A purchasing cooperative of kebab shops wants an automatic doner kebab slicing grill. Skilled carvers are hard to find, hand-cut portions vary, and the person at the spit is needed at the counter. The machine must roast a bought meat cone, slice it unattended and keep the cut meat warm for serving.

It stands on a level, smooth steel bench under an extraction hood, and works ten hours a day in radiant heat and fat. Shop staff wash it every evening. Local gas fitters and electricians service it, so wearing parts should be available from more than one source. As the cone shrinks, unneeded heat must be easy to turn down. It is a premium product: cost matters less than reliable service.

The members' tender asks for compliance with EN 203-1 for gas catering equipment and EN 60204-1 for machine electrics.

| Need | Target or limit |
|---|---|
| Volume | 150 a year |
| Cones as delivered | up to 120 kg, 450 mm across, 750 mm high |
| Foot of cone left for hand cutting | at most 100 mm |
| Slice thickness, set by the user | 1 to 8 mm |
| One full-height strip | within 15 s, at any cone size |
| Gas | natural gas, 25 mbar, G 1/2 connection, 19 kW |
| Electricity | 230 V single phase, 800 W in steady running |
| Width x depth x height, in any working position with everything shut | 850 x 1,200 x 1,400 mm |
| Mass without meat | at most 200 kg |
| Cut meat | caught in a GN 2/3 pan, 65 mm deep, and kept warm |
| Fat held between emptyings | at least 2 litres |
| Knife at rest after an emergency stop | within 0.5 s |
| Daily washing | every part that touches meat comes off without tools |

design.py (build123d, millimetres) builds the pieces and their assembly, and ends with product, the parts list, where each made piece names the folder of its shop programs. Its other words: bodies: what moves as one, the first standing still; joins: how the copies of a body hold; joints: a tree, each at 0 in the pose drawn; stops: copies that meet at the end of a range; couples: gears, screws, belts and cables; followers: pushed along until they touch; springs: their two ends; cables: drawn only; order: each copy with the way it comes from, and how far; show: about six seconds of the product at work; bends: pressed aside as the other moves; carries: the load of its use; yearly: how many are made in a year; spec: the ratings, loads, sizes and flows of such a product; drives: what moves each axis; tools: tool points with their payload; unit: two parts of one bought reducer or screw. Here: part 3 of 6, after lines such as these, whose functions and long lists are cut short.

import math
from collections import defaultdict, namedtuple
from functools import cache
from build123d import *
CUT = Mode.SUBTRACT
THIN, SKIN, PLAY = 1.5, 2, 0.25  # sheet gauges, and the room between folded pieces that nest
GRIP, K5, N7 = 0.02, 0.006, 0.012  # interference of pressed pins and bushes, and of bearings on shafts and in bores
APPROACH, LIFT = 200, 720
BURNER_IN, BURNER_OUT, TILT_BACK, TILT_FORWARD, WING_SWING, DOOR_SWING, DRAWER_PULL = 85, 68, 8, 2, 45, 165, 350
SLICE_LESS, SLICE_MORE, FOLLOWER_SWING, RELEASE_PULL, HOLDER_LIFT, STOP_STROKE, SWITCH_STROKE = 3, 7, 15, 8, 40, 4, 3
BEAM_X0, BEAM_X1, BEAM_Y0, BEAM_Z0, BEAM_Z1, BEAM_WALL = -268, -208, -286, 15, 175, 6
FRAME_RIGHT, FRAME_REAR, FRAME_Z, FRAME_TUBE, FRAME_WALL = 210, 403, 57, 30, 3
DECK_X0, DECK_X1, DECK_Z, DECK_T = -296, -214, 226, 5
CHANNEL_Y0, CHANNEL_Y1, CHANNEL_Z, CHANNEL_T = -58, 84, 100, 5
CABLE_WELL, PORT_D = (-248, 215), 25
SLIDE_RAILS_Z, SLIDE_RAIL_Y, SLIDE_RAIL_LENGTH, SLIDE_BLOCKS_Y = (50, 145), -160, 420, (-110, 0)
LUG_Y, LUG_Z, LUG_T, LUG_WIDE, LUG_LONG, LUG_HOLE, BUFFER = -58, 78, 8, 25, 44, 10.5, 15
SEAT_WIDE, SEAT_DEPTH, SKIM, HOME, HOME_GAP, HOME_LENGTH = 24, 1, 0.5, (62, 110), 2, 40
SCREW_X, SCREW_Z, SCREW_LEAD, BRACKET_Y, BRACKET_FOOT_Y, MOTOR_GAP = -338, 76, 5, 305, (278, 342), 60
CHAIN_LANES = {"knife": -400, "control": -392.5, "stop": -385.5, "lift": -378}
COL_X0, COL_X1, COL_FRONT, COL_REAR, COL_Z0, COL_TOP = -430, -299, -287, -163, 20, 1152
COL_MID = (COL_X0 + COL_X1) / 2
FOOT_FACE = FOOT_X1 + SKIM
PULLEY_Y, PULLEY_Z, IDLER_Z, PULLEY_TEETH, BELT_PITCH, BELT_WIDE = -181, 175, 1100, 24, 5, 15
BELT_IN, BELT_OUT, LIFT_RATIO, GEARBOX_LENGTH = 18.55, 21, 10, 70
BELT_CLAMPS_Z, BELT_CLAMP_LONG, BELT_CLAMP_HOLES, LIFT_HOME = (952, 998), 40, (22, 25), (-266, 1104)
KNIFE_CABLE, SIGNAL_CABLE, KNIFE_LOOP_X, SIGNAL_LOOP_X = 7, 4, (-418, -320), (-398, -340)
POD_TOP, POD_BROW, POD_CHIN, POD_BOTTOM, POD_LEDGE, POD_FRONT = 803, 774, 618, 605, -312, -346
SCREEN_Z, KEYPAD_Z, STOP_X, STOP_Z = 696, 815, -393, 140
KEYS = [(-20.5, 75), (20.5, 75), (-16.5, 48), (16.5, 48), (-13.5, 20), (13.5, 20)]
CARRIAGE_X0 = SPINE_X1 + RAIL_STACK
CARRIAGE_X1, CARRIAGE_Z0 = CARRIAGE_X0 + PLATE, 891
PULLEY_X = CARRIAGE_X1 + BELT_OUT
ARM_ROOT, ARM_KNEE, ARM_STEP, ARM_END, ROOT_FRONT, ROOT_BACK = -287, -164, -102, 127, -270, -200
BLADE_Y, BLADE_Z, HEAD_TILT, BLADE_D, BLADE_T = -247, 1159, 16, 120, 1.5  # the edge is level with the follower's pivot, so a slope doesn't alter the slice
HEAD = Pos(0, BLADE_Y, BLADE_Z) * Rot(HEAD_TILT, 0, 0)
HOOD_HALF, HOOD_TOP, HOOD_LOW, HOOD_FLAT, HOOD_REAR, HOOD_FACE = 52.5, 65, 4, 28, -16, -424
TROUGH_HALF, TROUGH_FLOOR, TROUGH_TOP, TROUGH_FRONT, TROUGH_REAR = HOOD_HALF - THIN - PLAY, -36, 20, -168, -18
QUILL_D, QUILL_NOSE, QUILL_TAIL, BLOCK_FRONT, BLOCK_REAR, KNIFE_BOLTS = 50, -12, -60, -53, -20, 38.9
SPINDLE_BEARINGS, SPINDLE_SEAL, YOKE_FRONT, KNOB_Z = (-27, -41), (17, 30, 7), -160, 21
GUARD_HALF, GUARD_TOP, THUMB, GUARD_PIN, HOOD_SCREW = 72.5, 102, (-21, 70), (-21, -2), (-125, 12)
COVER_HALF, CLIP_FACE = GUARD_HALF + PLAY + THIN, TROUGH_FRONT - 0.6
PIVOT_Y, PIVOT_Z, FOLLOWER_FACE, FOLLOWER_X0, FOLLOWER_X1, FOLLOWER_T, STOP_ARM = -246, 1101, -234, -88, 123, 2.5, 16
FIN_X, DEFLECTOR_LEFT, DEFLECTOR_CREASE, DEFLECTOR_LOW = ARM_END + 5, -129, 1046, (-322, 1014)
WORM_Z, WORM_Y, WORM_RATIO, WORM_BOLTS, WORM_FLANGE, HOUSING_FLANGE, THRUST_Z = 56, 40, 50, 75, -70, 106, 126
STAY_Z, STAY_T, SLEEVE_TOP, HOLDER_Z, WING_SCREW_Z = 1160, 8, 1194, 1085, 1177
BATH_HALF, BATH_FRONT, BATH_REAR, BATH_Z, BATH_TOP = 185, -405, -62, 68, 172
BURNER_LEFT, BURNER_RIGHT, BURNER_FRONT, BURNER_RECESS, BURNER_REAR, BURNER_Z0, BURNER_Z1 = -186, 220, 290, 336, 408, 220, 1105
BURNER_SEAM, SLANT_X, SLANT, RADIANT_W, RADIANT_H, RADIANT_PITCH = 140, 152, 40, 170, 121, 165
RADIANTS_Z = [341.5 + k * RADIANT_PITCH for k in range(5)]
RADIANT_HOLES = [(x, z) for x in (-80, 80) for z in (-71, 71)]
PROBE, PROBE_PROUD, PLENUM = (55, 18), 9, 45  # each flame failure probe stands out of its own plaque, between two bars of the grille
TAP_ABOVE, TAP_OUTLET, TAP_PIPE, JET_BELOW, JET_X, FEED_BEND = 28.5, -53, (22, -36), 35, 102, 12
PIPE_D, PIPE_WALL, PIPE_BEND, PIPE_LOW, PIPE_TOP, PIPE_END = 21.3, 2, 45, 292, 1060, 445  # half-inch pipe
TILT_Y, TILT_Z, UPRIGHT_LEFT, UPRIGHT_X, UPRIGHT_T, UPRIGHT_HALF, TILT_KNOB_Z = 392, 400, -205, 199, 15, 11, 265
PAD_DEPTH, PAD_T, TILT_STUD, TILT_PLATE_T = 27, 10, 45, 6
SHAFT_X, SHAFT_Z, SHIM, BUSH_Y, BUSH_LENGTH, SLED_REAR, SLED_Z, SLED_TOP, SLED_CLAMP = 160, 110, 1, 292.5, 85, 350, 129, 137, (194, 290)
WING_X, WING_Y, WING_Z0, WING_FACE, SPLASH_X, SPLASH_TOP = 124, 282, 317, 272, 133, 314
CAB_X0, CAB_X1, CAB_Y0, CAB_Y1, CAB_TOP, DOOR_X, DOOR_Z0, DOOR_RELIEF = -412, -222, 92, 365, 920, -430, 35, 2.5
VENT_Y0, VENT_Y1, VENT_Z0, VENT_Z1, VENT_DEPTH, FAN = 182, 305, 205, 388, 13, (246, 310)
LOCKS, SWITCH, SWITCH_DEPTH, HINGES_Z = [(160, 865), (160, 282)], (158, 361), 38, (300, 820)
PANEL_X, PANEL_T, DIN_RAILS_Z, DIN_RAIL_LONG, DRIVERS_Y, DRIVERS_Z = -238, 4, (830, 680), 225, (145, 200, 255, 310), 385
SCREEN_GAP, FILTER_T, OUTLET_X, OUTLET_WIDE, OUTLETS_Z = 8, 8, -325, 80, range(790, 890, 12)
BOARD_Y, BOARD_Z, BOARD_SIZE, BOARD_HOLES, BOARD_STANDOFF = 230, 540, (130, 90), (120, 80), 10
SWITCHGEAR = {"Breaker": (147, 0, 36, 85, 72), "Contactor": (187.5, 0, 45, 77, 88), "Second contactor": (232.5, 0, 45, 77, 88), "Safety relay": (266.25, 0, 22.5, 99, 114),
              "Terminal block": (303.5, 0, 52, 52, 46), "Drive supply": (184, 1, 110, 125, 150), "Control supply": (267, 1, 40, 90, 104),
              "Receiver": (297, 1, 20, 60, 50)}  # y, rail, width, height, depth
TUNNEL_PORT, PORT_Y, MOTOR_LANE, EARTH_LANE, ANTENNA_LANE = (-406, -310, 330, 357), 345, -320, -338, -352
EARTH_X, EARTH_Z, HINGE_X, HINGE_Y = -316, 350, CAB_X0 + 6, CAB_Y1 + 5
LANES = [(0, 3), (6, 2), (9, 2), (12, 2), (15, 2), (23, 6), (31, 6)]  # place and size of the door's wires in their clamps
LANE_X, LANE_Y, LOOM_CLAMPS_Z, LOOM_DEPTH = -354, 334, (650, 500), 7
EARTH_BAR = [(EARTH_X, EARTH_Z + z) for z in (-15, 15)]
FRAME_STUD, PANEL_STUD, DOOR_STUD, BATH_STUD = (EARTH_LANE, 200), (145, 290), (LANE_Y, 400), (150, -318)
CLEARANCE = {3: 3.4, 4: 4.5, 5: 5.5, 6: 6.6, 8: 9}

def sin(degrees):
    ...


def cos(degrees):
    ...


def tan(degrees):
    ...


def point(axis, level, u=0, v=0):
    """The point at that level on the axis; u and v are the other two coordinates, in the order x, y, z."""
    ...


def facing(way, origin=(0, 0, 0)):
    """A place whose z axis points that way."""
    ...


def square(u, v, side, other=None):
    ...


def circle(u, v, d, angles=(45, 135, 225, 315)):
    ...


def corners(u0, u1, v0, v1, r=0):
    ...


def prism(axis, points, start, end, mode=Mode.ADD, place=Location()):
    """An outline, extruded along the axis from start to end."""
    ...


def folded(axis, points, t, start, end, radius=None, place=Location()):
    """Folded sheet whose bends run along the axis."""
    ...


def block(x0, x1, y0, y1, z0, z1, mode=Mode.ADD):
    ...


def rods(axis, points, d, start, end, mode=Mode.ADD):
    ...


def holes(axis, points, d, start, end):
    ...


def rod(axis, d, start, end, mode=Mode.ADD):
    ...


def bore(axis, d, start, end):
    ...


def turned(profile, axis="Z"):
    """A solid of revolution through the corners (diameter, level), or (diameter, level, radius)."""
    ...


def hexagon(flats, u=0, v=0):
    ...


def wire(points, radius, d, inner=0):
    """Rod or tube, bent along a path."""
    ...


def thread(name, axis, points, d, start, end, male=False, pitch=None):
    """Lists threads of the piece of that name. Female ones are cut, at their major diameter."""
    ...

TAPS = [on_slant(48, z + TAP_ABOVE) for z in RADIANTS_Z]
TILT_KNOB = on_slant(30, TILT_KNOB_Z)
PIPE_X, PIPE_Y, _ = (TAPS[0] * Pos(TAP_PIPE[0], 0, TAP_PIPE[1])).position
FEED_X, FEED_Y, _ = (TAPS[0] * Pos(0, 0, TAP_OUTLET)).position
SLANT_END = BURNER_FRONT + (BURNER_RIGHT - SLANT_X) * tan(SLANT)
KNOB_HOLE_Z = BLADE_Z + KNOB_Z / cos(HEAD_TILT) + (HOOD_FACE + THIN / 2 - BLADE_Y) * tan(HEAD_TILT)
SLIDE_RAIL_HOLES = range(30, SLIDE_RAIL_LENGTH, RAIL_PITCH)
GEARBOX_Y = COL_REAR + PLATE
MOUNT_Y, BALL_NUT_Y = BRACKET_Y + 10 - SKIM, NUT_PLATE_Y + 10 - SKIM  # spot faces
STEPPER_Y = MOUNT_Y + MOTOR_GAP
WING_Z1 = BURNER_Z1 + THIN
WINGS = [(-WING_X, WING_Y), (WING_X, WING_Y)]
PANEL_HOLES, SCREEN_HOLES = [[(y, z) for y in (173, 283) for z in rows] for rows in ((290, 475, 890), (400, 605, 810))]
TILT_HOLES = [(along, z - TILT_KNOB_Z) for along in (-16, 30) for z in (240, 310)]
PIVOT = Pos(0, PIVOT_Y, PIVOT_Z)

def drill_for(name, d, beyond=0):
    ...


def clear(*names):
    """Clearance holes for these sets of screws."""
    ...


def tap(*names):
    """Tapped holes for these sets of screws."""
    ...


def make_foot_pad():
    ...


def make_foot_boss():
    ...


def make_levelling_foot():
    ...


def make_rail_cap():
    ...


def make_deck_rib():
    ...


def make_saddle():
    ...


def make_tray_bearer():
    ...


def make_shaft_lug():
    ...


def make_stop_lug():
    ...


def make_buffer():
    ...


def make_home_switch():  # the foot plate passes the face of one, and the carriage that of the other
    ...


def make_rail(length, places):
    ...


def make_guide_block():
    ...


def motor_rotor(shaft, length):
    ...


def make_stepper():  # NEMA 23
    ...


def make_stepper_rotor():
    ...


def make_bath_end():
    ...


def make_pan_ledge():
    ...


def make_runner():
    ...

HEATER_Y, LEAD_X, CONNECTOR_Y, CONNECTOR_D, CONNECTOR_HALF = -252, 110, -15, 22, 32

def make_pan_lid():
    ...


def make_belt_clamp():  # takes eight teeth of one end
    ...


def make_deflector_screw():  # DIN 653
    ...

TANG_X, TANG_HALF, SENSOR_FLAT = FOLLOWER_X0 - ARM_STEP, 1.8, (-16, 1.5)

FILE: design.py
FOLLOWER_SHAFT = [(0, -22), (4.95, -22), (4.95, -9), (7, -9), (8 + K5, -8.5), (8 + K5, -6.8), (6, -6.8), (6, -6), (8 + K5, -6), (8 + K5, 4), (10, 4), (10, TANG_X),
                  (8, TANG_X), (8, TANG_X + 3), (0, TANG_X + 3)]


def make_follower_shaft():
    with BuildPart() as part:
        turned(FOLLOWER_SHAFT, "X")
        for side in (-1, 1):
            block(TANG_X, TANG_X + 3, side * TANG_HALF, side * 5, -5, 5, CUT)
        block(-22, SENSOR_FLAT[0], -5, 5, SENSOR_FLAT[1], 5, CUT)
    return part.part


SENSOR_END = -46


def make_angle_sensor():  # turned in its thread to set zero and preload, then locked by its nut
    with BuildPart() as part:
        turned([(0, SENSOR_END), (22, SENSOR_END), (22, -29), (12, -29), (12, -16), (8.06, -16), (8.06, -30), (0, -30)], "X")
        thread("Angle sensor", "X", [(0, 0)], 12, -16, -29, male=True, pitch=1)
    return part.part


def make_sensor_rotor():
    with BuildPart() as part:
        rod("X", 8, -29.9, -16.5)
        bore("X", 5, -22.5, -16.5)
        block(-22.5, -16.5, -2.2, 2.2, 1.53, 2.6)
    return part.part


RELEASE_END, RELEASE_FLATS, SPRING_SEAT, SPRING_LENGTH = 163, (16, 142), 134, 23
RELEASE_SEAT, SPRING_END, PIN_SHOULDER = FIN_X + SKIN, SPRING_SEAT + SPRING_LENGTH, FOLLOWER_X1 + 0.2
RELEASE_BODY = [(8.1, ARM_END + 0.3), (8.7, ARM_END), (12.2, ARM_END), (14, ARM_END + 0.9), (14, RELEASE_SEAT - 2), (12, RELEASE_SEAT - 2), (12, RELEASE_SEAT),
                (18, RELEASE_SEAT), (18, RELEASE_END - 0.5),
                (17, RELEASE_END), (5.1, RELEASE_END), (5.1, SPRING_END), (8.1, SPRING_END)]


def make_release_body():
    with BuildPart() as part:
        turned(RELEASE_BODY, "X")
        for side in (-1, 1):
            block(RELEASE_SEAT, RELEASE_FLATS[1], -9, 9, side * RELEASE_FLATS[0] / 2, side * 10, CUT)  # spanner flats
        thread("Release body", "X", [(0, 0)], 14, ARM_END, RELEASE_SEAT - 2, male=True, pitch=1)
    return part.part


RELEASE_PIN = [(0, PIN_SHOULDER - 4), (4, PIN_SHOULDER - 4), (6, PIN_SHOULDER - 2.6), (6, PIN_SHOULDER), (8, PIN_SHOULDER), (8, SPRING_SEAT), (5.7, SPRING_SEAT),
               (5.7, SPRING_END - RELEASE_PULL),
               (5, SPRING_END - RELEASE_PULL), (5, RELEASE_END + 7.5), (4, RELEASE_END + 8), (0, RELEASE_END + 8)]


def make_release_pin():
    with BuildPart() as part:
        turned(RELEASE_PIN, "X")
    return part.part


SPRING_WIRE, SPRING_D = 0.8, 7.6


def make_release_spring():
    with BuildPart() as part:
        turned(corners(SPRING_D - 2 * SPRING_WIRE, SPRING_D, 0, SPRING_LENGTH))
    return part.part


BEARING_SPACER = corners(23, 27.9, 0, SPINDLE_BEARINGS[0] - SPINDLE_BEARINGS[1] - 8)


def make_bearing_spacer():
    with BuildPart() as part:
        turned(BEARING_SPACER)
    return part.part


def make_ball_knob():  # DIN 319
    with BuildPart() as part:
        with Locations((10.5, 0, 0)):
            Sphere(12)
        block(-5, 0, -12, 12, -12, 12, CUT)
        thread("Ball knob", "X", [(0, 0)], 5, 0, 10)
    return part.part


# ======== Head
def hood_section(half, top, low):
    flat = HOOD_FLAT - (HOOD_HALF - half) * tan(22.5)
    return [(half, low), (half, top - half + flat), (flat, top), (-flat, top), (-half, top - half + flat), (-half, low)]


def cable_slot(wider=0.0):
    return corners(-43 - wider, -30 + wider, -94 - wider, -66 + wider, 6 + wider)


def make_head_grommet():  # passes the knife cable's flat keyed plug, 8 x 20
    with BuildPart() as part:
        prism("Z", cable_slot(), TROUGH_FLOOR - 1, TROUGH_FLOOR + 2)
        prism("Z", cable_slot(2), TROUGH_FLOOR + 2, TROUGH_FLOOR + 4)
        prism("Z", cable_slot(-1.5), TROUGH_FLOOR - 1, TROUGH_FLOOR + 4, CUT)
    return part.part


def make_trough():
    with BuildPart() as part:
        folded("Y", [(-TROUGH_HALF, TROUGH_TOP), (-TROUGH_HALF, TROUGH_FLOOR), (TROUGH_HALF, TROUGH_FLOOR), (TROUGH_HALF, TROUGH_TOP)], 2, TROUGH_FRONT + 4, TROUGH_REAR)
        folded("X", [(TROUGH_FRONT, KNOB_Z + 11), (TROUGH_FRONT, TROUGH_FLOOR), (TROUGH_FRONT + 12, TROUGH_FLOOR)], 2, 4 - TROUGH_HALF, TROUGH_HALF - 4)
        holes("Y", [(0, KNOB_Z)], 6.2, TROUGH_FRONT, TROUGH_FRONT + 2)
        prism("Z", cable_slot(), TROUGH_FLOOR, TROUGH_FLOOR + 2, CUT)
        clear("Quill block screw")
        holes("X", [HOOD_SCREW], 5.4, -TROUGH_HALF, TROUGH_HALF)
    return part.part


HOOD_END = Plane(HEAD.inverse() * facing("+Y", (0, HOOD_FACE + THIN, 0)))


def make_hood():
    with BuildPart() as part:
        folded("Y", hood_section(HOOD_HALF, HOOD_TOP, HOOD_LOW), THIN, -200, HOOD_REAR)
        split(bisect_by=HOOD_END)
        clear("Left hood screw", "Right hood screw")
    return part.part


def make_hood_face():
    with BuildPart() as part:
        rise = BLADE_Z + (HOOD_FACE + THIN - BLADE_Y) * tan(HEAD_TILT)
        prism("Y", [(x, rise + z / cos(HEAD_TILT), 3) for x, z in hood_section(HOOD_HALF, HOOD_TOP, HOOD_LOW)], HOOD_FACE, HOOD_FACE + THIN)
        holes("Y", [(0, KNOB_HOLE_Z)], 8, HOOD_FACE, HOOD_FACE + THIN)
        clear("Wiper screw")
        for place in DIAL_TICKS:
            prism("Y", corners(TICK[0], TICK[1], -0.1, 0.1), 0, 0.3, CUT, place)
    return part.part


TICK = (13, 16)
DIAL_TICKS = [Pos(0, HOOD_FACE, KNOB_HOLE_Z) * Rot(0, -angle, 0) for angle in range(18, 180, 18)]


def make_wiper():  # a splash shield behind the knob's hole
    with BuildPart() as part:
        prism("Y", corners(-25, 25, KNOB_HOLE_Z - 12, KNOB_HOLE_Z + 9, 3), HOOD_FACE + THIN, HOOD_FACE + THIN + 3)
        holes("Y", [(0, KNOB_HOLE_Z + 0.6)], 7.3, HOOD_FACE, HOOD_FACE + 5)
        clear("Wiper screw")
    return part.part


BLOCK_HALF, BLOCK_FLOOR, BLOCK_BORE = TROUGH_HALF - 2.3, TROUGH_FLOOR + 2, QUILL_D + 0.1
QUILL_BLOCK = [(BLOCK_HALF - 3, BLOCK_FLOOR), *hood_section(BLOCK_HALF, HOOD_TOP - THIN - 0.6, BLOCK_FLOOR + 3), (3 - BLOCK_HALF, BLOCK_FLOOR)]


def make_quill_block():
    with BuildPart() as part:
        prism("Y", QUILL_BLOCK, BLOCK_FRONT, BLOCK_REAR)
        bore("Y", BLOCK_BORE, BLOCK_FRONT, BLOCK_REAR)
        tap("Quill block screw")
    return part.part


SEAL_Y = QUILL_NOSE - SPINDLE_SEAL[2]

QUILL = [(24, QUILL_TAIL), (QUILL_D - 2, QUILL_TAIL), (QUILL_D - 0.05, QUILL_TAIL + 1), (QUILL_D - 0.05, QUILL_NOSE - 0.5), (QUILL_D - 1, QUILL_NOSE),
         (SPINDLE_SEAL[1] + 1, QUILL_NOSE), (SPINDLE_SEAL[1], QUILL_NOSE - 1), (SPINDLE_SEAL[1], SEAL_Y), (28.6, SEAL_Y), (28.03, SEAL_Y - 0.5), (28.03, SPINDLE_BEARINGS[1]),
         (24, SPINDLE_BEARINGS[1])]


def make_quill():  # two 6001 bearings slide in with retaining compound; a split ring then presses the seal to its own shoulder
    with BuildPart() as part:
        turned(QUILL, "Y")
        holes("Y", circle(0, 0, KNIFE_BOLTS), 5, QUILL_TAIL, QUILL_NOSE)
    return part.part


DRIVE_PIN, INDEX_PIN, SPINDLE_TAIL, SPINDLE_SLOT = (0, 10.5), (10.5, 0), QUILL_TAIL + 1, (3.1, 7)  # two unequal pins: the blade fits one way only
SPINDLE = [(8.1, SPINDLE_TAIL), (11, SPINDLE_TAIL), (12 + K5, SPINDLE_TAIL + 0.5), (12 + K5, SPINDLE_BEARINGS[1] - 1.3), (10, SPINDLE_BEARINGS[1] - 1.3),
           (10, SPINDLE_BEARINGS[1]), (12 + K5, SPINDLE_BEARINGS[1]), (12 + K5, SEAL_Y), (15, SEAL_Y), (SPINDLE_SEAL[0], SEAL_Y + 2.5), (SPINDLE_SEAL[0], -6), (28, -6),
           (28, -BLADE_T), (11.95, -BLADE_T), (11.95, -0.2), (6, -0.2), (6, -14), (0, -14), (0, SPINDLE_TAIL + 14), (8.1, SPINDLE_TAIL + 14)]


def make_spindle():
    with BuildPart() as part:
        turned(SPINDLE, "Y")
        block(-7, 7, SPINDLE_TAIL, SPINDLE_TAIL + SPINDLE_SLOT[1], -SPINDLE_SLOT[0] / 2, SPINDLE_SLOT[0] / 2, CUT)  # for the motor's cross pin
        holes("Y", [DRIVE_PIN], 3 - GRIP, -6, -BLADE_T)
        holes("Y", [INDEX_PIN], 2 - GRIP, -6, -BLADE_T)
    return part.part


BEVEL, EDGE_LAND = 12, 0.1
LOCK_HOLES, LOCK_D = [(-38, 0), (38, 0)], 5.5  # a 5 mm pin through blade and guard holds the spindle while the blade's screw is turned


def make_blade():
    with BuildPart() as part:
        turned([(12.1, 0), (BLADE_D, 0), (BLADE_D, EDGE_LAND), (BLADE_D - 2 * (BLADE_T - EDGE_LAND) / tan(BEVEL), BLADE_T), (12.1, BLADE_T)])
        holes("Z", [DRIVE_PIN], 3.2, 0, BLADE_T)
        holes("Z", [INDEX_PIN], 2.3, 0, BLADE_T)
        holes("Z", LOCK_HOLES, LOCK_D, 0, BLADE_T)
    return part.part


def make_blade_screw():
    with BuildPart() as part:
        turned([(0, -10), (6, -10), (6, 0), (24, 0), (24, 1), (18, 2.5), (0, 2.5)], "Y")
        prism("Y", hexagon(4), 0.5, 2.5, CUT)
        thread("Blade screw", "Y", [(0, 0)], 6, 0, -10, male=True)
    return part.part


MOTOR_FACE = QUILL_TAIL - 3


def make_knife_motor():
    with BuildPart() as part:
        turned([(8.06, 2), (23.9, 2), (23.9, 0), (53, 0), (57, -2), (57, -74), (53, -76), (0, -76), (0, -62.1), (30.6, -62.1), (30.6, -11.9), (8.06, -11.9)])
        block(-43, -26, -8, 8, -23, -7)  # socket
        thread("Knife motor", "Z", circle(0, 0, KNIFE_BOLTS), 4, 0, -8)
    return part.part


def make_knife_rotor():
    with BuildPart() as part:
        motor_rotor(8, 17)
        rods("X", [(0, 8)], 3, -6, 6)
    return part.part


def make_yoke():
    with BuildPart() as part:
        floor = TROUGH_FLOOR + 2.8
        folded("X", [(YOKE_FRONT, KNOB_Z + 9), (YOKE_FRONT, floor), (QUILL_TAIL, floor), (QUILL_TAIL, 22)], 3, -27, 27, 4)
        prism("Y", corners(-8, 8, 0, 23), MOTOR_FACE, QUILL_TAIL, CUT)
        bore("Y", 24.2, MOTOR_FACE, QUILL_TAIL)
        holes("Y", [(0, KNOB_Z)], 8, YOKE_FRONT, YOKE_FRONT + 3)
        clear("Knife motor screw")
    return part.part


COLLAR, KNOB_SEAT, SCREW_TIP = YOKE_FRONT - SLICE_LESS, -195, -145
THICKNESS_SCREW = [(0, KNOB_SEAT), (5, KNOB_SEAT), (5.95, KNOB_SEAT + 0.5), (5.95, CLIP_FACE - 0.75), (5, CLIP_FACE - 0.75), (5, CLIP_FACE + 0.05), (5.95, CLIP_FACE + 0.05),
                   (5.95, TROUGH_FRONT + 2), (12, TROUGH_FRONT + 2), (12, COLLAR), (4.6, COLLAR), (4.6, COLLAR + 1.5), (6, COLLAR + 1.5), (6, SCREW_TIP - 0.6),
                   (4.8, SCREW_TIP), (0, SCREW_TIP)]


def make_thickness_screw():
    with BuildPart() as part:
        turned(THICKNESS_SCREW, "Y")
        thread("Thickness screw", "Y", [(0, 0)], 6, SCREW_TIP, COLLAR + 1.5, male=True)
    return part.part


THICKNESS_KNOB = [(6, KNOB_SEAT + 10), (22, KNOB_SEAT + 10), (22, KNOB_SEAT - 2), (20, KNOB_SEAT - 3), (0, KNOB_SEAT - 3), (0, KNOB_SEAT - 1), (6, KNOB_SEAT - 1)]


def make_thickness_knob():
    with BuildPart() as part:
        turned(THICKNESS_KNOB, "Y")
        holes("Z", [(0, KNOB_SEAT + 4)], 4, -12, 0)
    return part.part


def make_guard():
    with BuildPart() as part:
        face, lip = QUILL_NOSE + 3, -29
        folded("Z", [(GUARD_HALF, lip), (GUARD_HALF, face), (-GUARD_HALF, face), (-GUARD_HALF, lip)], 3, -12, GUARD_TOP - 2, 4)
        prism("Y", [(8 - GUARD_HALF, -12), (-45, -35, 5), (45, -35, 5), (GUARD_HALF - 8, -12)], QUILL_NOSE, face)
        bore("Y", 28.6, QUILL_NOSE, face)
        holes("Y", LOCK_HOLES[1:], LOCK_D, QUILL_NOSE, face)
        holes("X", [THUMB], 6.4, -GUARD_HALF, GUARD_HALF)
        holes("X", [GUARD_PIN], 4 - GRIP, -GUARD_HALF, GUARD_HALF)
        clear("Knife motor screw")
    return part.part


def make_blade_cover():
    with BuildPart() as part:
        half, face, low, top = COVER_HALF, 4.5, -22, GUARD_TOP + THIN
        folded("Z", [(half, -29), (half, face), (-half, face), (-half, -29)], THIN, low, top - 3)
        folded("X", [(face, top - 10), (face, top), (-27, top)], THIN, 3 - half, half - 3)
        prism("X", [(-29, low), (-8, low), (-29, low + 12)], -half, half, CUT)
        prism("Y", [(-55, low), (55, low), (40, low + 12, 10), (-40, low + 12, 10)], 0, face, CUT)  # clears the cone's overhang
        holes("X", [THUMB], CLEARANCE[5], -half, half)
        prism("X", corners(-35, GUARD_PIN[0] + 2.2, GUARD_PIN[1] - 2.2, GUARD_PIN[1] + 2.2, 2), -half, half, CUT)
    return part.part


def make_thumb_screw():  # DIN 464
    with BuildPart() as part:
        turned([(0, -8), (5, -8), (5, 0), (10, 0), (10, 7), (19, 8), (20, 9), (20, 11), (16, 13), (0, 13)])
        thread("Thumb screw", "Z", [(0, 0)], 5, 0, -8, male=True)
    return part.part


# ======== Burner carriage
def make_guide_shaft():
    with BuildPart() as part:
        rod("Y", 16, CHANNEL_Y1 + 6, FRAME_REAR - SHIM)
        thread("Guide shaft", "Y", [(0, 0)], 6, CHANNEL_Y1 + 6, CHANNEL_Y1 + 21)
        thread("Guide shaft", "Y", [(0, 0)], 6, FRAME_REAR - SHIM, FRAME_REAR - SHIM - 15)
    return part.part


def make_linear_bush():  # SC16LUU
    with BuildPart() as part:
        prism("Y", [(-25, 19), (-25, -13), (-12, -19.5), (12, -19.5), (25, -13), (25, 19)], -BUSH_LENGTH / 2, BUSH_LENGTH / 2)
        bore("Y", 16.04, -BUSH_LENGTH, BUSH_LENGTH)
        thread("Linear bush", "Z", square(0, 0, 36, 60), 5, 19, 7)
    return part.part


def make_sled():  # its bushes meet the shaft collars before the burner meets the meat plate, at any tilt
    with BuildPart() as part:
        prism("Z", corners(UPRIGHT_LEFT - 1, UPRIGHT_X + UPRIGHT_T + 1, BUSH_Y - BUSH_LENGTH / 2, SLED_REAR, 3), SLED_Z, SLED_TOP)
        thread("Sled", "Z", [SLED_CLAMP], 8, SLED_Z, SLED_TOP)
        clear("Bush screw")
    return part.part


def make_upright():  # leans back, so that the burner can lie parallel to the cone
    with BuildPart() as part:
        leaning = Pos(0, TILT_Y, TILT_Z) * Rot(-TILT_BACK, 0, 0)
        bar = [(UPRIGHT_HALF, -215, 30), (UPRIGHT_HALF, UPRIGHT_HALF, 10.9), (-UPRIGHT_HALF, UPRIGHT_HALF, 10.9), (-UPRIGHT_HALF, -205, 20)]
        prism("X", [(312, SLED_TOP), (348, SLED_TOP), *[(*tuple((leaning * Pos(0, y, z)).position)[1:], r) for y, z, r in bar]], 0, UPRIGHT_T)
        holes("X", [(TILT_Y, TILT_Z)], 14, 0, UPRIGHT_T)
    return part.part


PIVOT_STUB = [(8, 0), (20, 0), (20, -3.5), (13.9, -3.5), (13.9, -19.5), (13, -20), (8, -20)]


def make_pivot_stub():
    with BuildPart() as part:
        turned(PIVOT_STUB, "X")
    return part.part


def pad_plan(wider=0):
    """The tilt pad from above, in the tilt knob's frame; it is mitred to the right-hand upright."""
    front, back = wider - PAD_DEPTH, -PAD_DEPTH - PAD_T - wider
    return [(-20 - wider, back), (-20 - wider, front), *[((UPRIGHT_X - TILT_KNOB.position.X - z * sin(SLANT)) / cos(SLANT), z) for z in (front, back)]]


def make_tilt_pad():
    with BuildPart() as part:
        prism("Y", pad_plan(), -10, 18)
    return part.part


def make_star_knob(name, d, length, thread_from):
    """A six-lobed knob on an M8 stud, whose rounded tip is on z = 0."""
    with BuildPart() as part:
        turned([(0, 0), (8, 0, 3.9), (8, length), (0.42 * d, length), (0.42 * d, length + 10), (0, length + 10)])
        prism("Z", [(*p, d / 10) for p in hexagon(0.9 * d)], length + 10, length + 10 + 0.28 * d)
        thread(name, "Z", [(0, 0)], 8, thread_from, length, male=True)
    return part.part


def make_tilt_plate():  # carries the tilt knob's thread behind the slanted face
    with BuildPart() as part:
        (x0, y0), (x1, y1) = TILT_HOLES[0], TILT_HOLES[-1]
        prism("Z", corners(x0 - 8, x1 + 8, y0 - 8, y1 + 8, 4), -SKIN - TILT_PLATE_T, -SKIN)
        thread("Tilt plate", "Z", [(0, 0)], 8, -SKIN, -SKIN - TILT_PLATE_T)
        tap("Tilt plate screw")
    return part.part


# ======== Burner housing
WALLS_Z = (BURNER_Z0 + 2, BURNER_Z1 - 2)
RECESS = [(-108, BURNER_FRONT), (-98, BURNER_RECESS), (98, BURNER_RECESS), (108, BURNER_FRONT)]
LEFT_SIDE = [(BURNER_LEFT + 22, BURNER_REAR), (BURNER_LEFT, BURNER_REAR), (BURNER_LEFT, 312), (-160, BURNER_FRONT)]
RIGHT_SIDE = [(SLANT_X, BURNER_FRONT), (BURNER_RIGHT, SLANT_END), (BURNER_RIGHT, BURNER_REAR), (BURNER_RIGHT - 20, BURNER_REAR)]
BURNER_PLAN = [(*p, 4) for p in LEFT_SIDE[1:] + RECESS + RIGHT_SIDE[:3]]


def make_burner_front():
    with BuildPart() as part:
        folded("Z", [(-BURNER_SEAM, BURNER_FRONT), *RECESS, (BURNER_SEAM, BURNER_FRONT)], SKIN, *WALLS_Z)
        with Locations(*[(0, BURNER_RECESS, z) for z in RADIANTS_Z]):
            Box(RADIANT_W, 10, RADIANT_H, mode=CUT)
        block(-65, 65, BURNER_RECESS, BURNER_RECESS + SKIN, 230, 252, CUT)  # cleaning hatch
        drill_for("Hatch screw", 5.4)
        clear("Radiant screw")
    return part.part


def make_burner_left():
    with BuildPart() as part:
        folded("Z", [*LEFT_SIDE, (-BURNER_SEAM, BURNER_FRONT)], SKIN, *WALLS_Z)
        drill_for("Back screw", 5.4)
        clear("Pivot screw")
    return part.part


def make_burner_right():
    with BuildPart() as part:
        folded("Z", [(BURNER_SEAM, BURNER_FRONT), *RIGHT_SIDE], SKIN, *WALLS_Z)
        with Locations(*TAPS):
            Cylinder(7.2, 6, mode=CUT)
        with Locations(*[place * Pos(0, 34) for place in TAPS]):
            Cylinder(1.5, 6, mode=CUT)  # the mark that a knob is read against
        with Locations(TILT_KNOB):
            Cylinder(CLEARANCE[8] / 2, 6, mode=CUT)
            with Locations(*TILT_HOLES):
                Cylinder(CLEARANCE[4] / 2, 6, mode=CUT)
        drill_for("Back screw", 5.4)
        clear("Pivot bolt")
    return part.part


def make_burner_top():
    with BuildPart() as part:
        prism("Z", BURNER_PLAN, WALLS_Z[1], BURNER_Z1)
        for x, y in WINGS:
            prism("Z", [(x - 7, y - 7, 6.9), (x + 7, y - 7, 6.9), (x + 7, BURNER_FRONT), (x - 7, BURNER_FRONT)], WALLS_Z[1], BURNER_Z1)
        holes("Z", WINGS, 5.2, WALLS_Z[1], BURNER_Z1)
    return part.part


def make_burner_bottom():
    with BuildPart() as part:
        prism("Z", BURNER_PLAN, BURNER_Z0, WALLS_Z[0])
        # The ends of this slot stop the tilt on the right-hand upright
        swing, rear = TILT_BACK + TILT_FORWARD, TILT_Y + UPRIGHT_HALF + 0.05
        front = TILT_Y - (UPRIGHT_HALF + (TILT_Z - BURNER_Z0) * sin(swing)) / cos(swing)
        block(UPRIGHT_X - 1.5, UPRIGHT_X + UPRIGHT_T + 1.5, front, rear, BURNER_Z0, WALLS_Z[0], CUT)
        block(UPRIGHT_X, BURNER_RIGHT, TILT_Y - UPRIGHT_HALF, rear, BURNER_Z0, WALLS_Z[0], CUT)  # passes the pivot stub
        drill_for("Bottom screw", 5.4)
        prism("Y", pad_plan(2), BURNER_Z0 - TILT_KNOB_Z, 0, CUT, TILT_KNOB)  # passes the tilt pad
        for x in range(-140, 101, 40):
            prism("Z", corners(x - 5, x + 5, 352, 396, 4.9), BURNER_Z0, WALLS_Z[0], CUT)  # air inlets
    return part.part


def make_burner_back():
    with BuildPart() as part:
        prism("Y", corners(BURNER_LEFT + 3, BURNER_RIGHT - 3, BURNER_Z0 + 2, BURNER_Z1 - 2, 3), BURNER_REAR, BURNER_REAR + SKIN)
        with BuildSketch(Plane.XZ.offset(-BURNER_REAR)):
            with Locations(*[(x, z + dz) for x in (-70, 70) for z in RADIANTS_Z for dz in (0, 20, 40)]):
                SlotOverall(100, 7)
        extrude(amount=-SKIN, mode=CUT)
        holes("Y", [(PIPE_X, PIPE_LOW)], 30, BURNER_REAR, BURNER_REAR + SKIN)
        clear("Back screw", "Manifold screw")
    return part.part


def make_wing_lug():
    with BuildPart() as part:
        prism("Z", [(-9, -7, 6), (9, -7, 6), (9, BURNER_FRONT - WING_Y), (-9, BURNER_FRONT - WING_Y)], -2, 0)
        bore("Z", 5.2, -2, 0)
    return part.part


def make_splash_strip():  # stands under each wing
    with BuildPart() as part:
        half = (SPLASH_TOP - WALLS_Z[0]) / 2
        folded("Z", [(14, 0), (0, 0), (0, -16)], THIN, -half, half)
    return part.part


def make_wing():
    with BuildPart() as part:
        face, half, back = WING_FACE - WING_Y, (WING_Z1 - WING_Z0) / 2, BURNER_FRONT - WING_Y - 0.05
        folded("Z", [(-14, face), (42, face), (71, face - 31)], THIN, 2 * THIN - half, half - 2 * THIN)
        folded("X", [(back, half), (face, half), (face, -half), (back, -half)], THIN, -10, 16)
        corner = back * tan(WING_SWING / 2)
        stops = [(17, back), (-corner, back, back), (-15, back - (15 - corner) * tan(WING_SWING))]  # the flats meet the housing at each end of the swing
        prism("Z", [*stops, (-15, back + 1), (17, back + 1)], -half, half, CUT)
        bore("Z", 5.2, -half, half)
    return part.part


def make_grille():
    with BuildPart() as part:
        with BuildSketch(Plane.XZ):
            RectangleRounded(188, RADIANT_PITCH - 2, 2)
            with GridLocations(0, 18, 1, 7):
                Rectangle(RADIANT_W + 4, 15.5, mode=CUT)
            with Locations((0, 71), (0, -71)):
                SlotOverall(144, 7, mode=CUT)
        extrude(amount=SKIN)
        holes("Y", RADIANT_HOLES, CLEARANCE[4], -SKIN, 0)
    return part.part


def make_hatch():
    with BuildPart() as part:
        prism("Y", corners(-94, 94, 224, 258, 2), BURNER_RECESS - SKIN, BURNER_RECESS)
        clear("Hatch screw")
    return part.part


HATCH_HANDLE = [(x, BURNER_RECESS - SKIN - 2.5, z) for x, z in ((-30, 228), (-30, 278), (30, 278), (30, 228))]


def make_hatch_handle():
    with BuildPart() as part:
        wire(HATCH_HANDLE, 8, 5)
    return part.part


# ======== Gas parts. A radiant has its flange's face on y = 0.
JET = (FEED_Y - BURNER_RECESS - SKIN, -JET_BELOW)


def make_radiant():
    with BuildPart() as part:
        block(-94, 94, 0, 6, -78, 78)
        prism("Y", corners(-80, 80, -55, 55, 12), 6, PLENUM)
        rods("X", [JET], 22, 70, JET_X + 8)
        prism("Y", corners(-79, 79, -54, 54, 11), 0, PLENUM - 1, CUT)
        block(-RADIANT_W / 2, RADIANT_W / 2, 0, 5, -RADIANT_H / 2, RADIANT_H / 2, CUT)
        holes("X", [JET], 19, 60, JET_X - 8)  # venturi
        holes("X", [JET], 2, JET_X - 8, JET_X)
        holes("X", [JET], 6, JET_X, JET_X + 8)
        holes("Y", [(JET_X - 16, JET[1])], 10, JET[0], JET[0] + 12)  # primary air
        thread("Radiant", "Y", RADIANT_HOLES, 4, 0, 6)
        rods("Y", [PROBE], 11, 5, PLENUM)  # the probe's tube, sealed through the plenum
        holes("Y", [PROBE], 4.2, 5, PLENUM)
        thread("Radiant", "Y", [PROBE], 8, PLENUM, PLENUM - 8, pitch=1)
    return part.part


def make_plaque():
    with BuildPart() as part:
        block(-RADIANT_W / 2, RADIANT_W / 2, 0, 5, -RADIANT_H / 2, RADIANT_H / 2)
        ports = [Pos((i - 9.25 + j % 2 / 2) * 8.4, 0, (j - 6) * 8.5) * Rot(0, 45, 0) for i in range(19) for j in range(13)]
        with Locations(*[port for port in ports if math.dist((port.position.X, port.position.Z), PROBE) > 7]):
            Box(2.4, 12, 2.4, mode=CUT)
        holes("Y", [PROBE], 4.2, 0, 5)
    return part.part


def make_thermocouple():
    with BuildPart() as part:
        turned([(0, -PROBE_PROUD), (2, -PROBE_PROUD), (4, 4 - PROBE_PROUD), (4, PLENUM - 6), (8, PLENUM - 6), (8, PLENUM), (0, PLENUM)], "Y")
        prism("Y", hexagon(10), PLENUM, PLENUM + 5)
        thread("Thermocouple", "Y", [(0, 0)], 8, PLENUM - 6, PLENUM, male=True, pitch=1)
    return part.part


def make_tap_body():  # its saddle clamp and gasket are drawn as one closed ring
    with BuildPart() as part:
        block(-10, 10, -12, 12, -60, -14)
        rod("Z", 20, -14, -SKIN)
        rod("Z", 14, -SKIN, 5)
        rod("Z", 12, -68, -60)  # magnet of the flame failure device
        rods("Y", [TAP_PIPE], 28, -12, 12)
        rods("Y", [(0, TAP_OUTLET)], 13, -26, -12)
        holes("Y", [TAP_PIPE], PIPE_D, -12, 12)
        bore("Z", 8.06, -14, 5)
        bore("Z", 12.06, -48.1, -13.9)
        bore("Z", 7, -57, -48)
        holes("X", [(0, TAP_PIPE[1])], 4, 0, TAP_PIPE[0])
        holes("Y", [(0, TAP_OUTLET)], 4, -18, 0)
        holes("Y", [(0, TAP_OUTLET)], 6, -26, -18)
        thread("Gas tap", "Z", [(0, 0)], 14, -SKIN, 5, male=True, pitch=1)
    return part.part


def make_tap_plug():
    with BuildPart() as part:
        turned([(5, -48), (12, -48), (12, -14), (8, -14), (8, 18), (0, 18), (0, -32), (5, -32)])
        holes("X", [(0, TAP_PIPE[1])], 4, 0, 7)
        block(-5, 5, 2.5, 5, 8, 18, CUT)
    return part.part


def make_tap_knob():  # stands off the wall, to be pressed in for lighting
    with BuildPart() as part:
        turned([(24, 4), (54, 4), (54, 7), (48, 11), (0, 12), (0, 9), (24, 9)])
        prism("Y", [(-7, 10), (7, 10), (4.5, 25, 2), (-4.5, 25, 2)], -24, 24, place=Rot(0, 0, -50))
        rod("Z", 13, 9, 20)
        prism("Z", corners(-4, 4, -4, 2.5), 9, 18, CUT)
    return part.part


def make_manifold():
    with BuildPart() as part:
        wire(MANIFOLD, PIPE_BEND, PIPE_D, PIPE_D - 2 * PIPE_WALL)
        with Locations(*[place * facing("+X", (TAP_PIPE[0] - 9, 0, TAP_PIPE[1])) for place in TAPS]):
            Cylinder(2, 6, mode=CUT)
    return part.part


MANIFOLD = [(PIPE_X, PIPE_Y, PIPE_TOP), (PIPE_X, PIPE_Y, PIPE_LOW), (PIPE_X, PIPE_END, PIPE_LOW)]
FEED_TUBE = [(FEED_X, FEED_Y, TAP_ABOVE - 18), (FEED_X, FEED_Y, -JET_BELOW), (JET_X, FEED_Y, -JET_BELOW)]


def make_manifold_lug():  # takes the gas hose's pull into the housing's back
    with BuildPart() as part:
        prism("Y", corners(PIPE_X - 20, PIPE_X + 16, PIPE_LOW - 32, PIPE_LOW + 32, 5), BURNER_REAR - 5, BURNER_REAR)
        holes("Y", [(PIPE_X, PIPE_LOW)], PIPE_D + 0.3, BURNER_REAR - 5, BURNER_REAR)
        tap("Manifold screw")
    return part.part


def make_manifold_cap():
    with BuildPart() as part:
        rod("Z", 20, 0, 3)
    return part.part


G_HALF, INLET_FLATS = (20.955, 1.814), 22  # G 1/2: diameter and pitch
GAS_INLET = [(14, 0), (25, 0), (25, 10), (18, 10), (18, 13), (G_HALF[0], 13), (G_HALF[0], 25.8), (18.5, 27), (14, 27)]


def make_gas_inlet():
    with BuildPart() as part:
        turned(GAS_INLET, "Y")
        block(-15, 15, 0, 30, -INLET_FLATS / 2, INLET_FLATS / 2, Mode.INTERSECT)
        thread("Gas inlet", "Y", [(0, 0)], G_HALF[0], 27, 13, male=True, pitch=G_HALF[1])
    return part.part


def make_feed_tube():  # over 30 of straight tube at each end, for olive and nut
    with BuildPart() as part:
        wire(FEED_TUBE, FEED_BEND, 6, 4)
    return part.part


# ======== Cabinet
CAB_Z, LIP, SILL_GAP = (DECK_Z + 3, CAB_TOP - SKIN), 16, 0.15
CAB_PLAN = corners(CAB_X0, CAB_X1, CAB_Y0, CAB_Y1, 2 * SKIN)


def make_cabinet_shell():
    with BuildPart() as part:
        folded("Z", [(CAB_X0, CAB_Y0 + LIP), *[p[:2] for p in CAB_PLAN], (CAB_X0, CAB_Y1 - LIP)], SKIN, *CAB_Z)
        holes("X", PANEL_HOLES + SCREEN_HOLES, 7.1, CAB_X1 - SKIN, CAB_X1)
        clear("Earth bar screw")
        with BuildSketch(Plane.XZ.offset(-CAB_Y1)):
            with Locations(*[(OUTLET_X, z) for z in OUTLETS_Z]):
                SlotOverall(OUTLET_WIDE, 5)  # air outlet
        extrude(amount=SKIN, mode=CUT)
    return part.part


def make_outlet_hood():  # open only below, against splashes and fingers
    with BuildPart() as part:
        x0, x1, y, low, top = OUTLET_X - OUTLET_WIDE / 2 - 7, OUTLET_X + OUTLET_WIDE / 2 + 7, CAB_Y1 + 12, OUTLETS_Z[0] - 40, OUTLETS_Z[-1] + 14
        folded("Z", [(x1, CAB_Y1), (x1, y), (x0, y), (x0, CAB_Y1)], THIN, low, top - 2 * THIN)
        folded("X", [(y, top - 20), (y, top), (CAB_Y1, top)], THIN, x0 + 2 * THIN, x1 - 2 * THIN)
    return part.part


def make_heat_screen():  # takes the radiants' heat off the cabinet's wall; air rises behind it
    with BuildPart() as part:
        x = CAB_X1 + SCREEN_GAP
        prism("X", corners(CAB_Y0, CAB_Y1 - 6, DECK_Z + 10, CAB_TOP, 3), x, x + THIN)
        clear("Screen screw")
    return part.part


def make_cabinet_sill():
    with BuildPart() as part:
        block(CAB_X0, CAB_X0 + SKIN, CAB_Y0 + LIP + SILL_GAP, CAB_Y1 - LIP - SILL_GAP, 0, LIP - 3)
    return part.part


def make_door_seal():  # at its free height of 18; the locks squeeze it to 16
    with BuildPart() as part:
        for inset, mode in ((4, Mode.ADD), (14, CUT)):
            prism("X", corners(CAB_Y0 + inset, CAB_Y1 - inset, DECK_Z + inset - 2, CAB_TOP - inset, 15 - inset), DOOR_X + SKIN - 1, CAB_X0 + 1, mode)
    return part.part


def make_cabinet_floor():
    with BuildPart() as part:
        prism("Z", CAB_PLAN, DECK_Z, CAB_Z[0])
        opened = Pos(HINGE_X, HINGE_Y) * Rot(0, 0, -DOOR_SWING)
        face = [tuple((opened * Pos(DOOR_X - HINGE_X, -along)).position)[:2] for along in (45, 30)]
        prism("Z", [(-378, CAB_Y1), (-345, CAB_Y1), (-378, face[0][1], 4), *face, (-378, CAB_Y1 + 20)], DECK_Z, CAB_Z[0])  # stops the open door short of the approach motor
        holes("Z", [CABLE_WELL], PORT_D, DECK_Z, CAB_Z[0])
        prism("Z", corners(*TUNNEL_PORT, 5), DECK_Z, CAB_Z[0], CUT)
        clear("Cabinet screw")
    return part.part


def make_cabinet_roof():
    with BuildPart() as part:
        prism("Z", CAB_PLAN, CAB_Z[1], CAB_TOP)
    return part.part


def make_door():
    with BuildPart() as part:
        edge, inner = CAB_X0 - 0.1, DOOR_X + SKIN
        folded("Z", [(edge, CAB_Y1), (DOOR_X, CAB_Y1), (DOOR_X, CAB_Y0), (edge, CAB_Y0)], SKIN, DOOR_Z0 + 2 * SKIN, CAB_TOP - 2 * SKIN)
        folded("Y", [(edge, CAB_TOP), (DOOR_X, CAB_TOP), (DOOR_X, DOOR_Z0), (edge, DOOR_Z0)], SKIN, CAB_Y0 + 2 * SKIN, CAB_Y1 - 2 * SKIN)
        block(edge - DOOR_RELIEF, edge, CAB_Y0, CAB_Y0 + SKIN, DOOR_Z0, DECK_Z, CUT)  # the tunnel's screw heads pass here
        holes("X", [*LOCKS, SWITCH], 19.3, DOOR_X, inner)
        holes("X", [FAN], 86, DOOR_X, inner)
        holes("X", square(*FAN, 82.5), 5.4, DOOR_X, inner)
    return part.part


def make_vent_cover():
    with BuildPart() as part:
        x = DOOR_X - VENT_DEPTH
        folded("Z", [(DOOR_X, VENT_Y1), (x, VENT_Y1), (x, VENT_Y0), (DOOR_X, VENT_Y0)], THIN, VENT_Z0 + 2 * THIN, VENT_Z1 - 2 * THIN)
        folded("Y", [(DOOR_X, VENT_Z1), (x, VENT_Z1), (x, VENT_Z0), (DOOR_X, VENT_Z0)], THIN, VENT_Y0 + 2 * THIN, VENT_Y1 - 2 * THIN)
        holes("X", [((VENT_Y0 + VENT_Y1) / 2 + (i - 1.5) * 24, 246 + j * 17.5) for i in range(4) for j in range(7)], 10, x, x + THIN)
    return part.part


def make_fan():  # 92 mm, without its blades
    with BuildPart() as part:
        prism("X", corners(-46, 46, -46, 46, 5), 0, 25)
        bore("X", 87, 0, 25)
        rod("X", 34, 2, 25)
        block(22, 25, -45, 45, -3, 3)
        block(22, 25, -3, 3, -45, 45)
        holes("X", square(0, 0, 82.5), CLEARANCE[4], 0, 25)
    return part.part


def make_fan_filter():
    with BuildPart() as part:
        prism("X", corners(-46, 46, -46, 46, 5), 0, FILTER_T)
        holes("X", [(i * 9, j * 9) for i in range(-4, 5) for j in range(-4, 5) if math.hypot(i, j) < 4.4], 8, 0, FILTER_T)  # its mat isn't drawn
        holes("X", square(0, 0, 82.5), CLEARANCE[4], 0, FILTER_T)
    return part.part


def make_lock():
    with BuildPart() as part:
        turned([(16.1, -5), (24, -5), (28, -2), (28, 0), (19, 0), (19, 19.9), (12.1, 19.9), (12.1, -0.9), (16.1, -0.9)])
        thread("Lock", "Z", [(0, 0)], 19, 0, 14, male=True, pitch=1)
    return part.part


def make_lock_barrel():
    with BuildPart() as part:
        turned([(0, -5), (16, -5), (16, -1), (12, -1), (12, 20), (0, 20)])
        block(-3.95, 3.95, -3.95, 3.95, 20, 22.8)
        thread("Lock barrel", "Z", [(0, 0)], 5, 22.8, 12)
        block(-1.5, 1.5, -7, 7, -5, -2, CUT)
    return part.part


def make_lock_cam():
    with BuildPart() as part:
        prism("Z", corners(CAB_Y0 + 8 - LOCKS[0][0], 10, -10, 10, 5), 20, 23)
        block(-4, 4, -4, 4, 20, 23, CUT)
        for side in (-1, 1):
            prism("X", [(side * 3, 20), (side * 10, 20), (side * 10, 22.5)], -70, -40, CUT)  # ramps that draw the door onto its seal
    return part.part


def make_mains_switch():
    with BuildPart() as part:
        turned([(16.1, -2), (20, -2), (22, 0), (19, 0), (19, SWITCH_DEPTH), (0, SWITCH_DEPTH), (0, 10), (16.1, 10)])
        thread("Mains switch", "Z", [(0, 0)], 19, 0, 14, male=True, pitch=1)
    return part.part


def make_mains_button():
    with BuildPart() as part:
        turned([(0, -8), (16, -7, 3), (16, 10 - SWITCH_STROKE), (0, 10 - SWITCH_STROKE)])
    return part.part


def make_earth_stud():
    with BuildPart() as part:
        turned([(0, 0), (10, 0), (10, 2), (5, 2), (5, 12), (0, 12)])
        prism("Z", hexagon(8), 2, 8)
    return part.part


def make_loom_clamp():
    with BuildPart() as part:
        block(-6, 38, 0, 2 * LOOM_DEPTH, -7, 7)
        for place, d in LANES:
            holes("Z", [(place, LOOM_DEPTH)], d, -7, 7)
    return part.part


PORT_CABLES = [*zip(CHAIN_LANES.values(), (KNIFE_CABLE, 7, 5, 8)), (MOTOR_LANE, 7), (EARTH_LANE, 3), (ANTENNA_LANE, 2)]


def make_entry_plate():
    with BuildPart() as part:
        x0, x1, y0, y1 = TUNNEL_PORT
        prism("Z", corners(*TUNNEL_PORT, 5), DECK_Z - 1, CAB_Z[0])
        prism("Z", corners(x0 - 3, x1 + 3, y0 - 3, y1 + 3, 8), CAB_Z[0], CAB_Z[0] + 1.5)
        for x, d in PORT_CABLES:
            holes("Z", [(x, PORT_Y)], d, DECK_Z - 1, CAB_Z[0] + 1.5)
    return part.part


def make_hinge_leaf(reach, high):
    with BuildPart() as part:
        rod("Z", 10, 0, high)
        block(0, reach, -5, -2, 0, high)
        bore("Z", 5.1, 0, high)
    return part.part


def make_hinge_pin():
    with BuildPart() as part:
        turned([(0, -30), (4, -30), (5, -29), (5, 30), (9, 30), (9, 33, 2), (0, 33)])
    return part.part


def make_earth_bar():
    with BuildPart() as part:
        block(EARTH_X - 6, EARTH_X + 6, CAB_Y0 + SKIN, CAB_Y0 + SKIN + 10, EARTH_Z - 27, EARTH_Z + 27)
        thread("Earth bar", "Y", EARTH_BAR, 4, CAB_Y0 + SKIN, CAB_Y0 + SKIN + 10)
    return part.part


def make_panel():
    with BuildPart() as part:
        prism("X", corners(CAB_Y0 + 20, CAB_Y1 - 20, 275, 900, 5), PANEL_X, PANEL_X + PANEL_T)
        holes("X", square(BOARD_Y, BOARD_Z, *BOARD_HOLES), 4.2, PANEL_X, PANEL_X + PANEL_T)
        clear("Panel screw")
        tap("DIN rail screw", "Driver screw")
    return part.part


# ======== Switchgear, with the panel on z = 0, x across and y up
def make_din_rail():
    with BuildPart() as part:
        prism("X", [(-17.5, 7.5), (-17.5, 6.5), (-13.5, 6.5), (-13.5, 0), (13.5, 0), (13.5, 6.5), (17.5, 6.5), (17.5, 7.5), (12.5, 7.5), (12.5, 1), (-12.5, 1), (-12.5, 7.5)],
              -DIN_RAIL_LONG / 2, DIN_RAIL_LONG / 2)
        holes("Z", [(-90, 0), (90, 0)], CLEARANCE[4], 0, 1)
    return part.part


def make_din_unit(wide, high, deep):
    with BuildPart() as part:
        shoulder = 0.75 * deep
        prism("X", [(-high / 2, 4), (high / 2, 4), (high / 2, shoulder), (0.3 * high, shoulder), (0.3 * high, deep), (-0.3 * high, deep), (-0.3 * high, shoulder),
                    (-high / 2, shoulder)], -wide / 2, wide / 2)
        block(-wide, wide, -16.5, 16.5, 0, 7.5, CUT)
        block(-wide, wide, -17.5, 17.5, 6.5, 7.5, CUT)
        if count := int(wide // 10):
            holes("Z", [((k - (count - 1) / 2) * 9, side * 0.4 * high) for k in range(count) for side in (-1, 1)], 5, shoulder - 4, shoulder)
    return part.part

def make_driver():
    with BuildPart() as part:
        block(-17, 17, -70, 70, 0, 2)
        block(-17, 17, -58, 58, 2, 76)
        for y in (-30, 30):
            block(-5, 5, y - 20, y + 20, 76, 88)  # plugs for power and signals
        with Locations(*[(x, 0, 39) for x in (10, 14)]):
            Box(1.5, 120, 60, mode=CUT)
        holes("Z", [(0, -64), (0, 64)], CLEARANCE[4], 0, 2)
    return part.part


def make_control_board():
    with BuildPart() as part:
        prism("Z", corners(-BOARD_SIZE[0] / 2, BOARD_SIZE[0] / 2, -BOARD_SIZE[1] / 2, BOARD_SIZE[1] / 2), 0, 1.6)
        holes("Z", square(0, 0, *BOARD_HOLES), 3.2, 0, 1.6)
    return part.part


def on_panel(y, z, above=0):
    return Plane((PANEL_X - above, y, z), (0, -1, 0), (-1, 0, 0)).location


# ======== Where the units stand
ON_BEAM = Rot(0, -90, 0)
APPROACH_AXIS = Pos(SCREW_X, MOUNT_Y - 10, SCREW_Z)
APPROACH_MOTOR = facing("-Y", (SCREW_X, STEPPER_Y, SCREW_Z))
SPIT_MOTOR = facing("+X", (WORM_FLANGE, WORM_Y, WORM_Z)) * Rot(0, 0, 180)
LIFT_GEARBOX = facing("-Y", (PULLEY_X, GEARBOX_Y, PULLEY_Z))
LIFT_MOTOR = LIFT_GEARBOX * Pos(0, 0, -GEARBOX_LENGTH) * Rot(0, 0, 90)
IDLER = facing("-Y", (PULLEY_X, PULLEY_Y, IDLER_Z))
HOME_SWITCHES = [facing("-X", (FOOT_FACE + HOME_GAP, *HOME)), facing("+X", (CARRIAGE_X0 - HOME_GAP, *LIFT_HOME))]
STOP_BUTTON = facing("-Y", (STOP_X, COL_FRONT, STOP_Z))
SCREEN = Pos(COL_MID, POD_FRONT, SCREEN_Z)
CARTRIDGE = Pos(ARM_STEP, 0, 0) * PIVOT
KNIFE_MOTOR = HEAD * facing("+Y", (0, MOTOR_FACE, 0))
HOLDER_SCREW = Rot(0, 0, 20) * facing("+X", (15.9 / 2, 0, WING_SCREW_Z))
LUG_X, LOW_LUG_Z = BEAM_X0 - LUG_WIDE / 2, CARRIAGE_Z0 - LIFT - BUFFER
END_LUGS_Y = (LUG_Y - BUFFER, LUG_Y + LUG_T + APPROACH + BUFFER)
KEY_PLACES = [facing("-Y", (COL_MID + x, COL_FRONT - 1, KEYPAD_Z + z)) for x, z in KEYS]
LOCK_PLACES = [facing("+X", (DOOR_X, *p)) for p in LOCKS]
MAINS_SWITCH = facing("+X", (DOOR_X, *SWITCH))
EARTH_STUDS = [facing("+Y", point("Y", BRACKET_Y + 10, *FRAME_STUD)), facing("-X", (PANEL_X, *PANEL_STUD)), facing("+X", (DOOR_X + SKIN, *DOOR_STUD)),
               facing("-Z", (*BATH_STUD, BATH_Z))]
HINGES = [Pos(HINGE_X, HINGE_Y, z) for z in HINGES_Z]
RADIANTS = [Pos(0, BURNER_RECESS + SKIN, z) for z in RADIANTS_Z]
ON_RAIL = {name: on_panel(y, DIN_RAILS_Z[rail]) for name, (y, rail, *_) in SWITCHGEAR.items()}
BOARD = on_panel(BOARD_Y, BOARD_Z, BOARD_STANDOFF - PANEL_T)
WING_MID = (WING_Z0 + WING_Z1) / 2
CONNECTOR = Vector(LEAD_X, CONNECTOR_Y, CONNECTOR_D / 2)
SPLASH_Z = (WALLS_Z[0] + SPLASH_TOP) / 2

if __name__ == "__main__":
    foot_pad, foot_boss, foot, deck_rib, saddle = make_foot_pad(), make_foot_boss(), make_levelling_foot(), make_deck_rib(), make_saddle()
    bearer, shaft_lug, stop_lug, buffer, guide_block = make_tray_bearer(), make_shaft_lug(), make_stop_lug(), make_buffer(), make_guide_block()
    slide_rail, stepper, stepper_rotor = make_rail(SLIDE_RAIL_LENGTH, SLIDE_RAIL_HOLES), make_stepper(), make_stepper_rotor()
    bath_end, ledge, runner, lid, rail_cap, home_switch = make_bath_end(), make_pan_ledge(), make_runner(), make_pan_lid(), make_rail_cap(), make_home_switch()
    belt_clamp, deflector_screw, splash_strip, sill = make_belt_clamp(), make_deflector_screw(), make_splash_strip(), make_cabinet_sill()
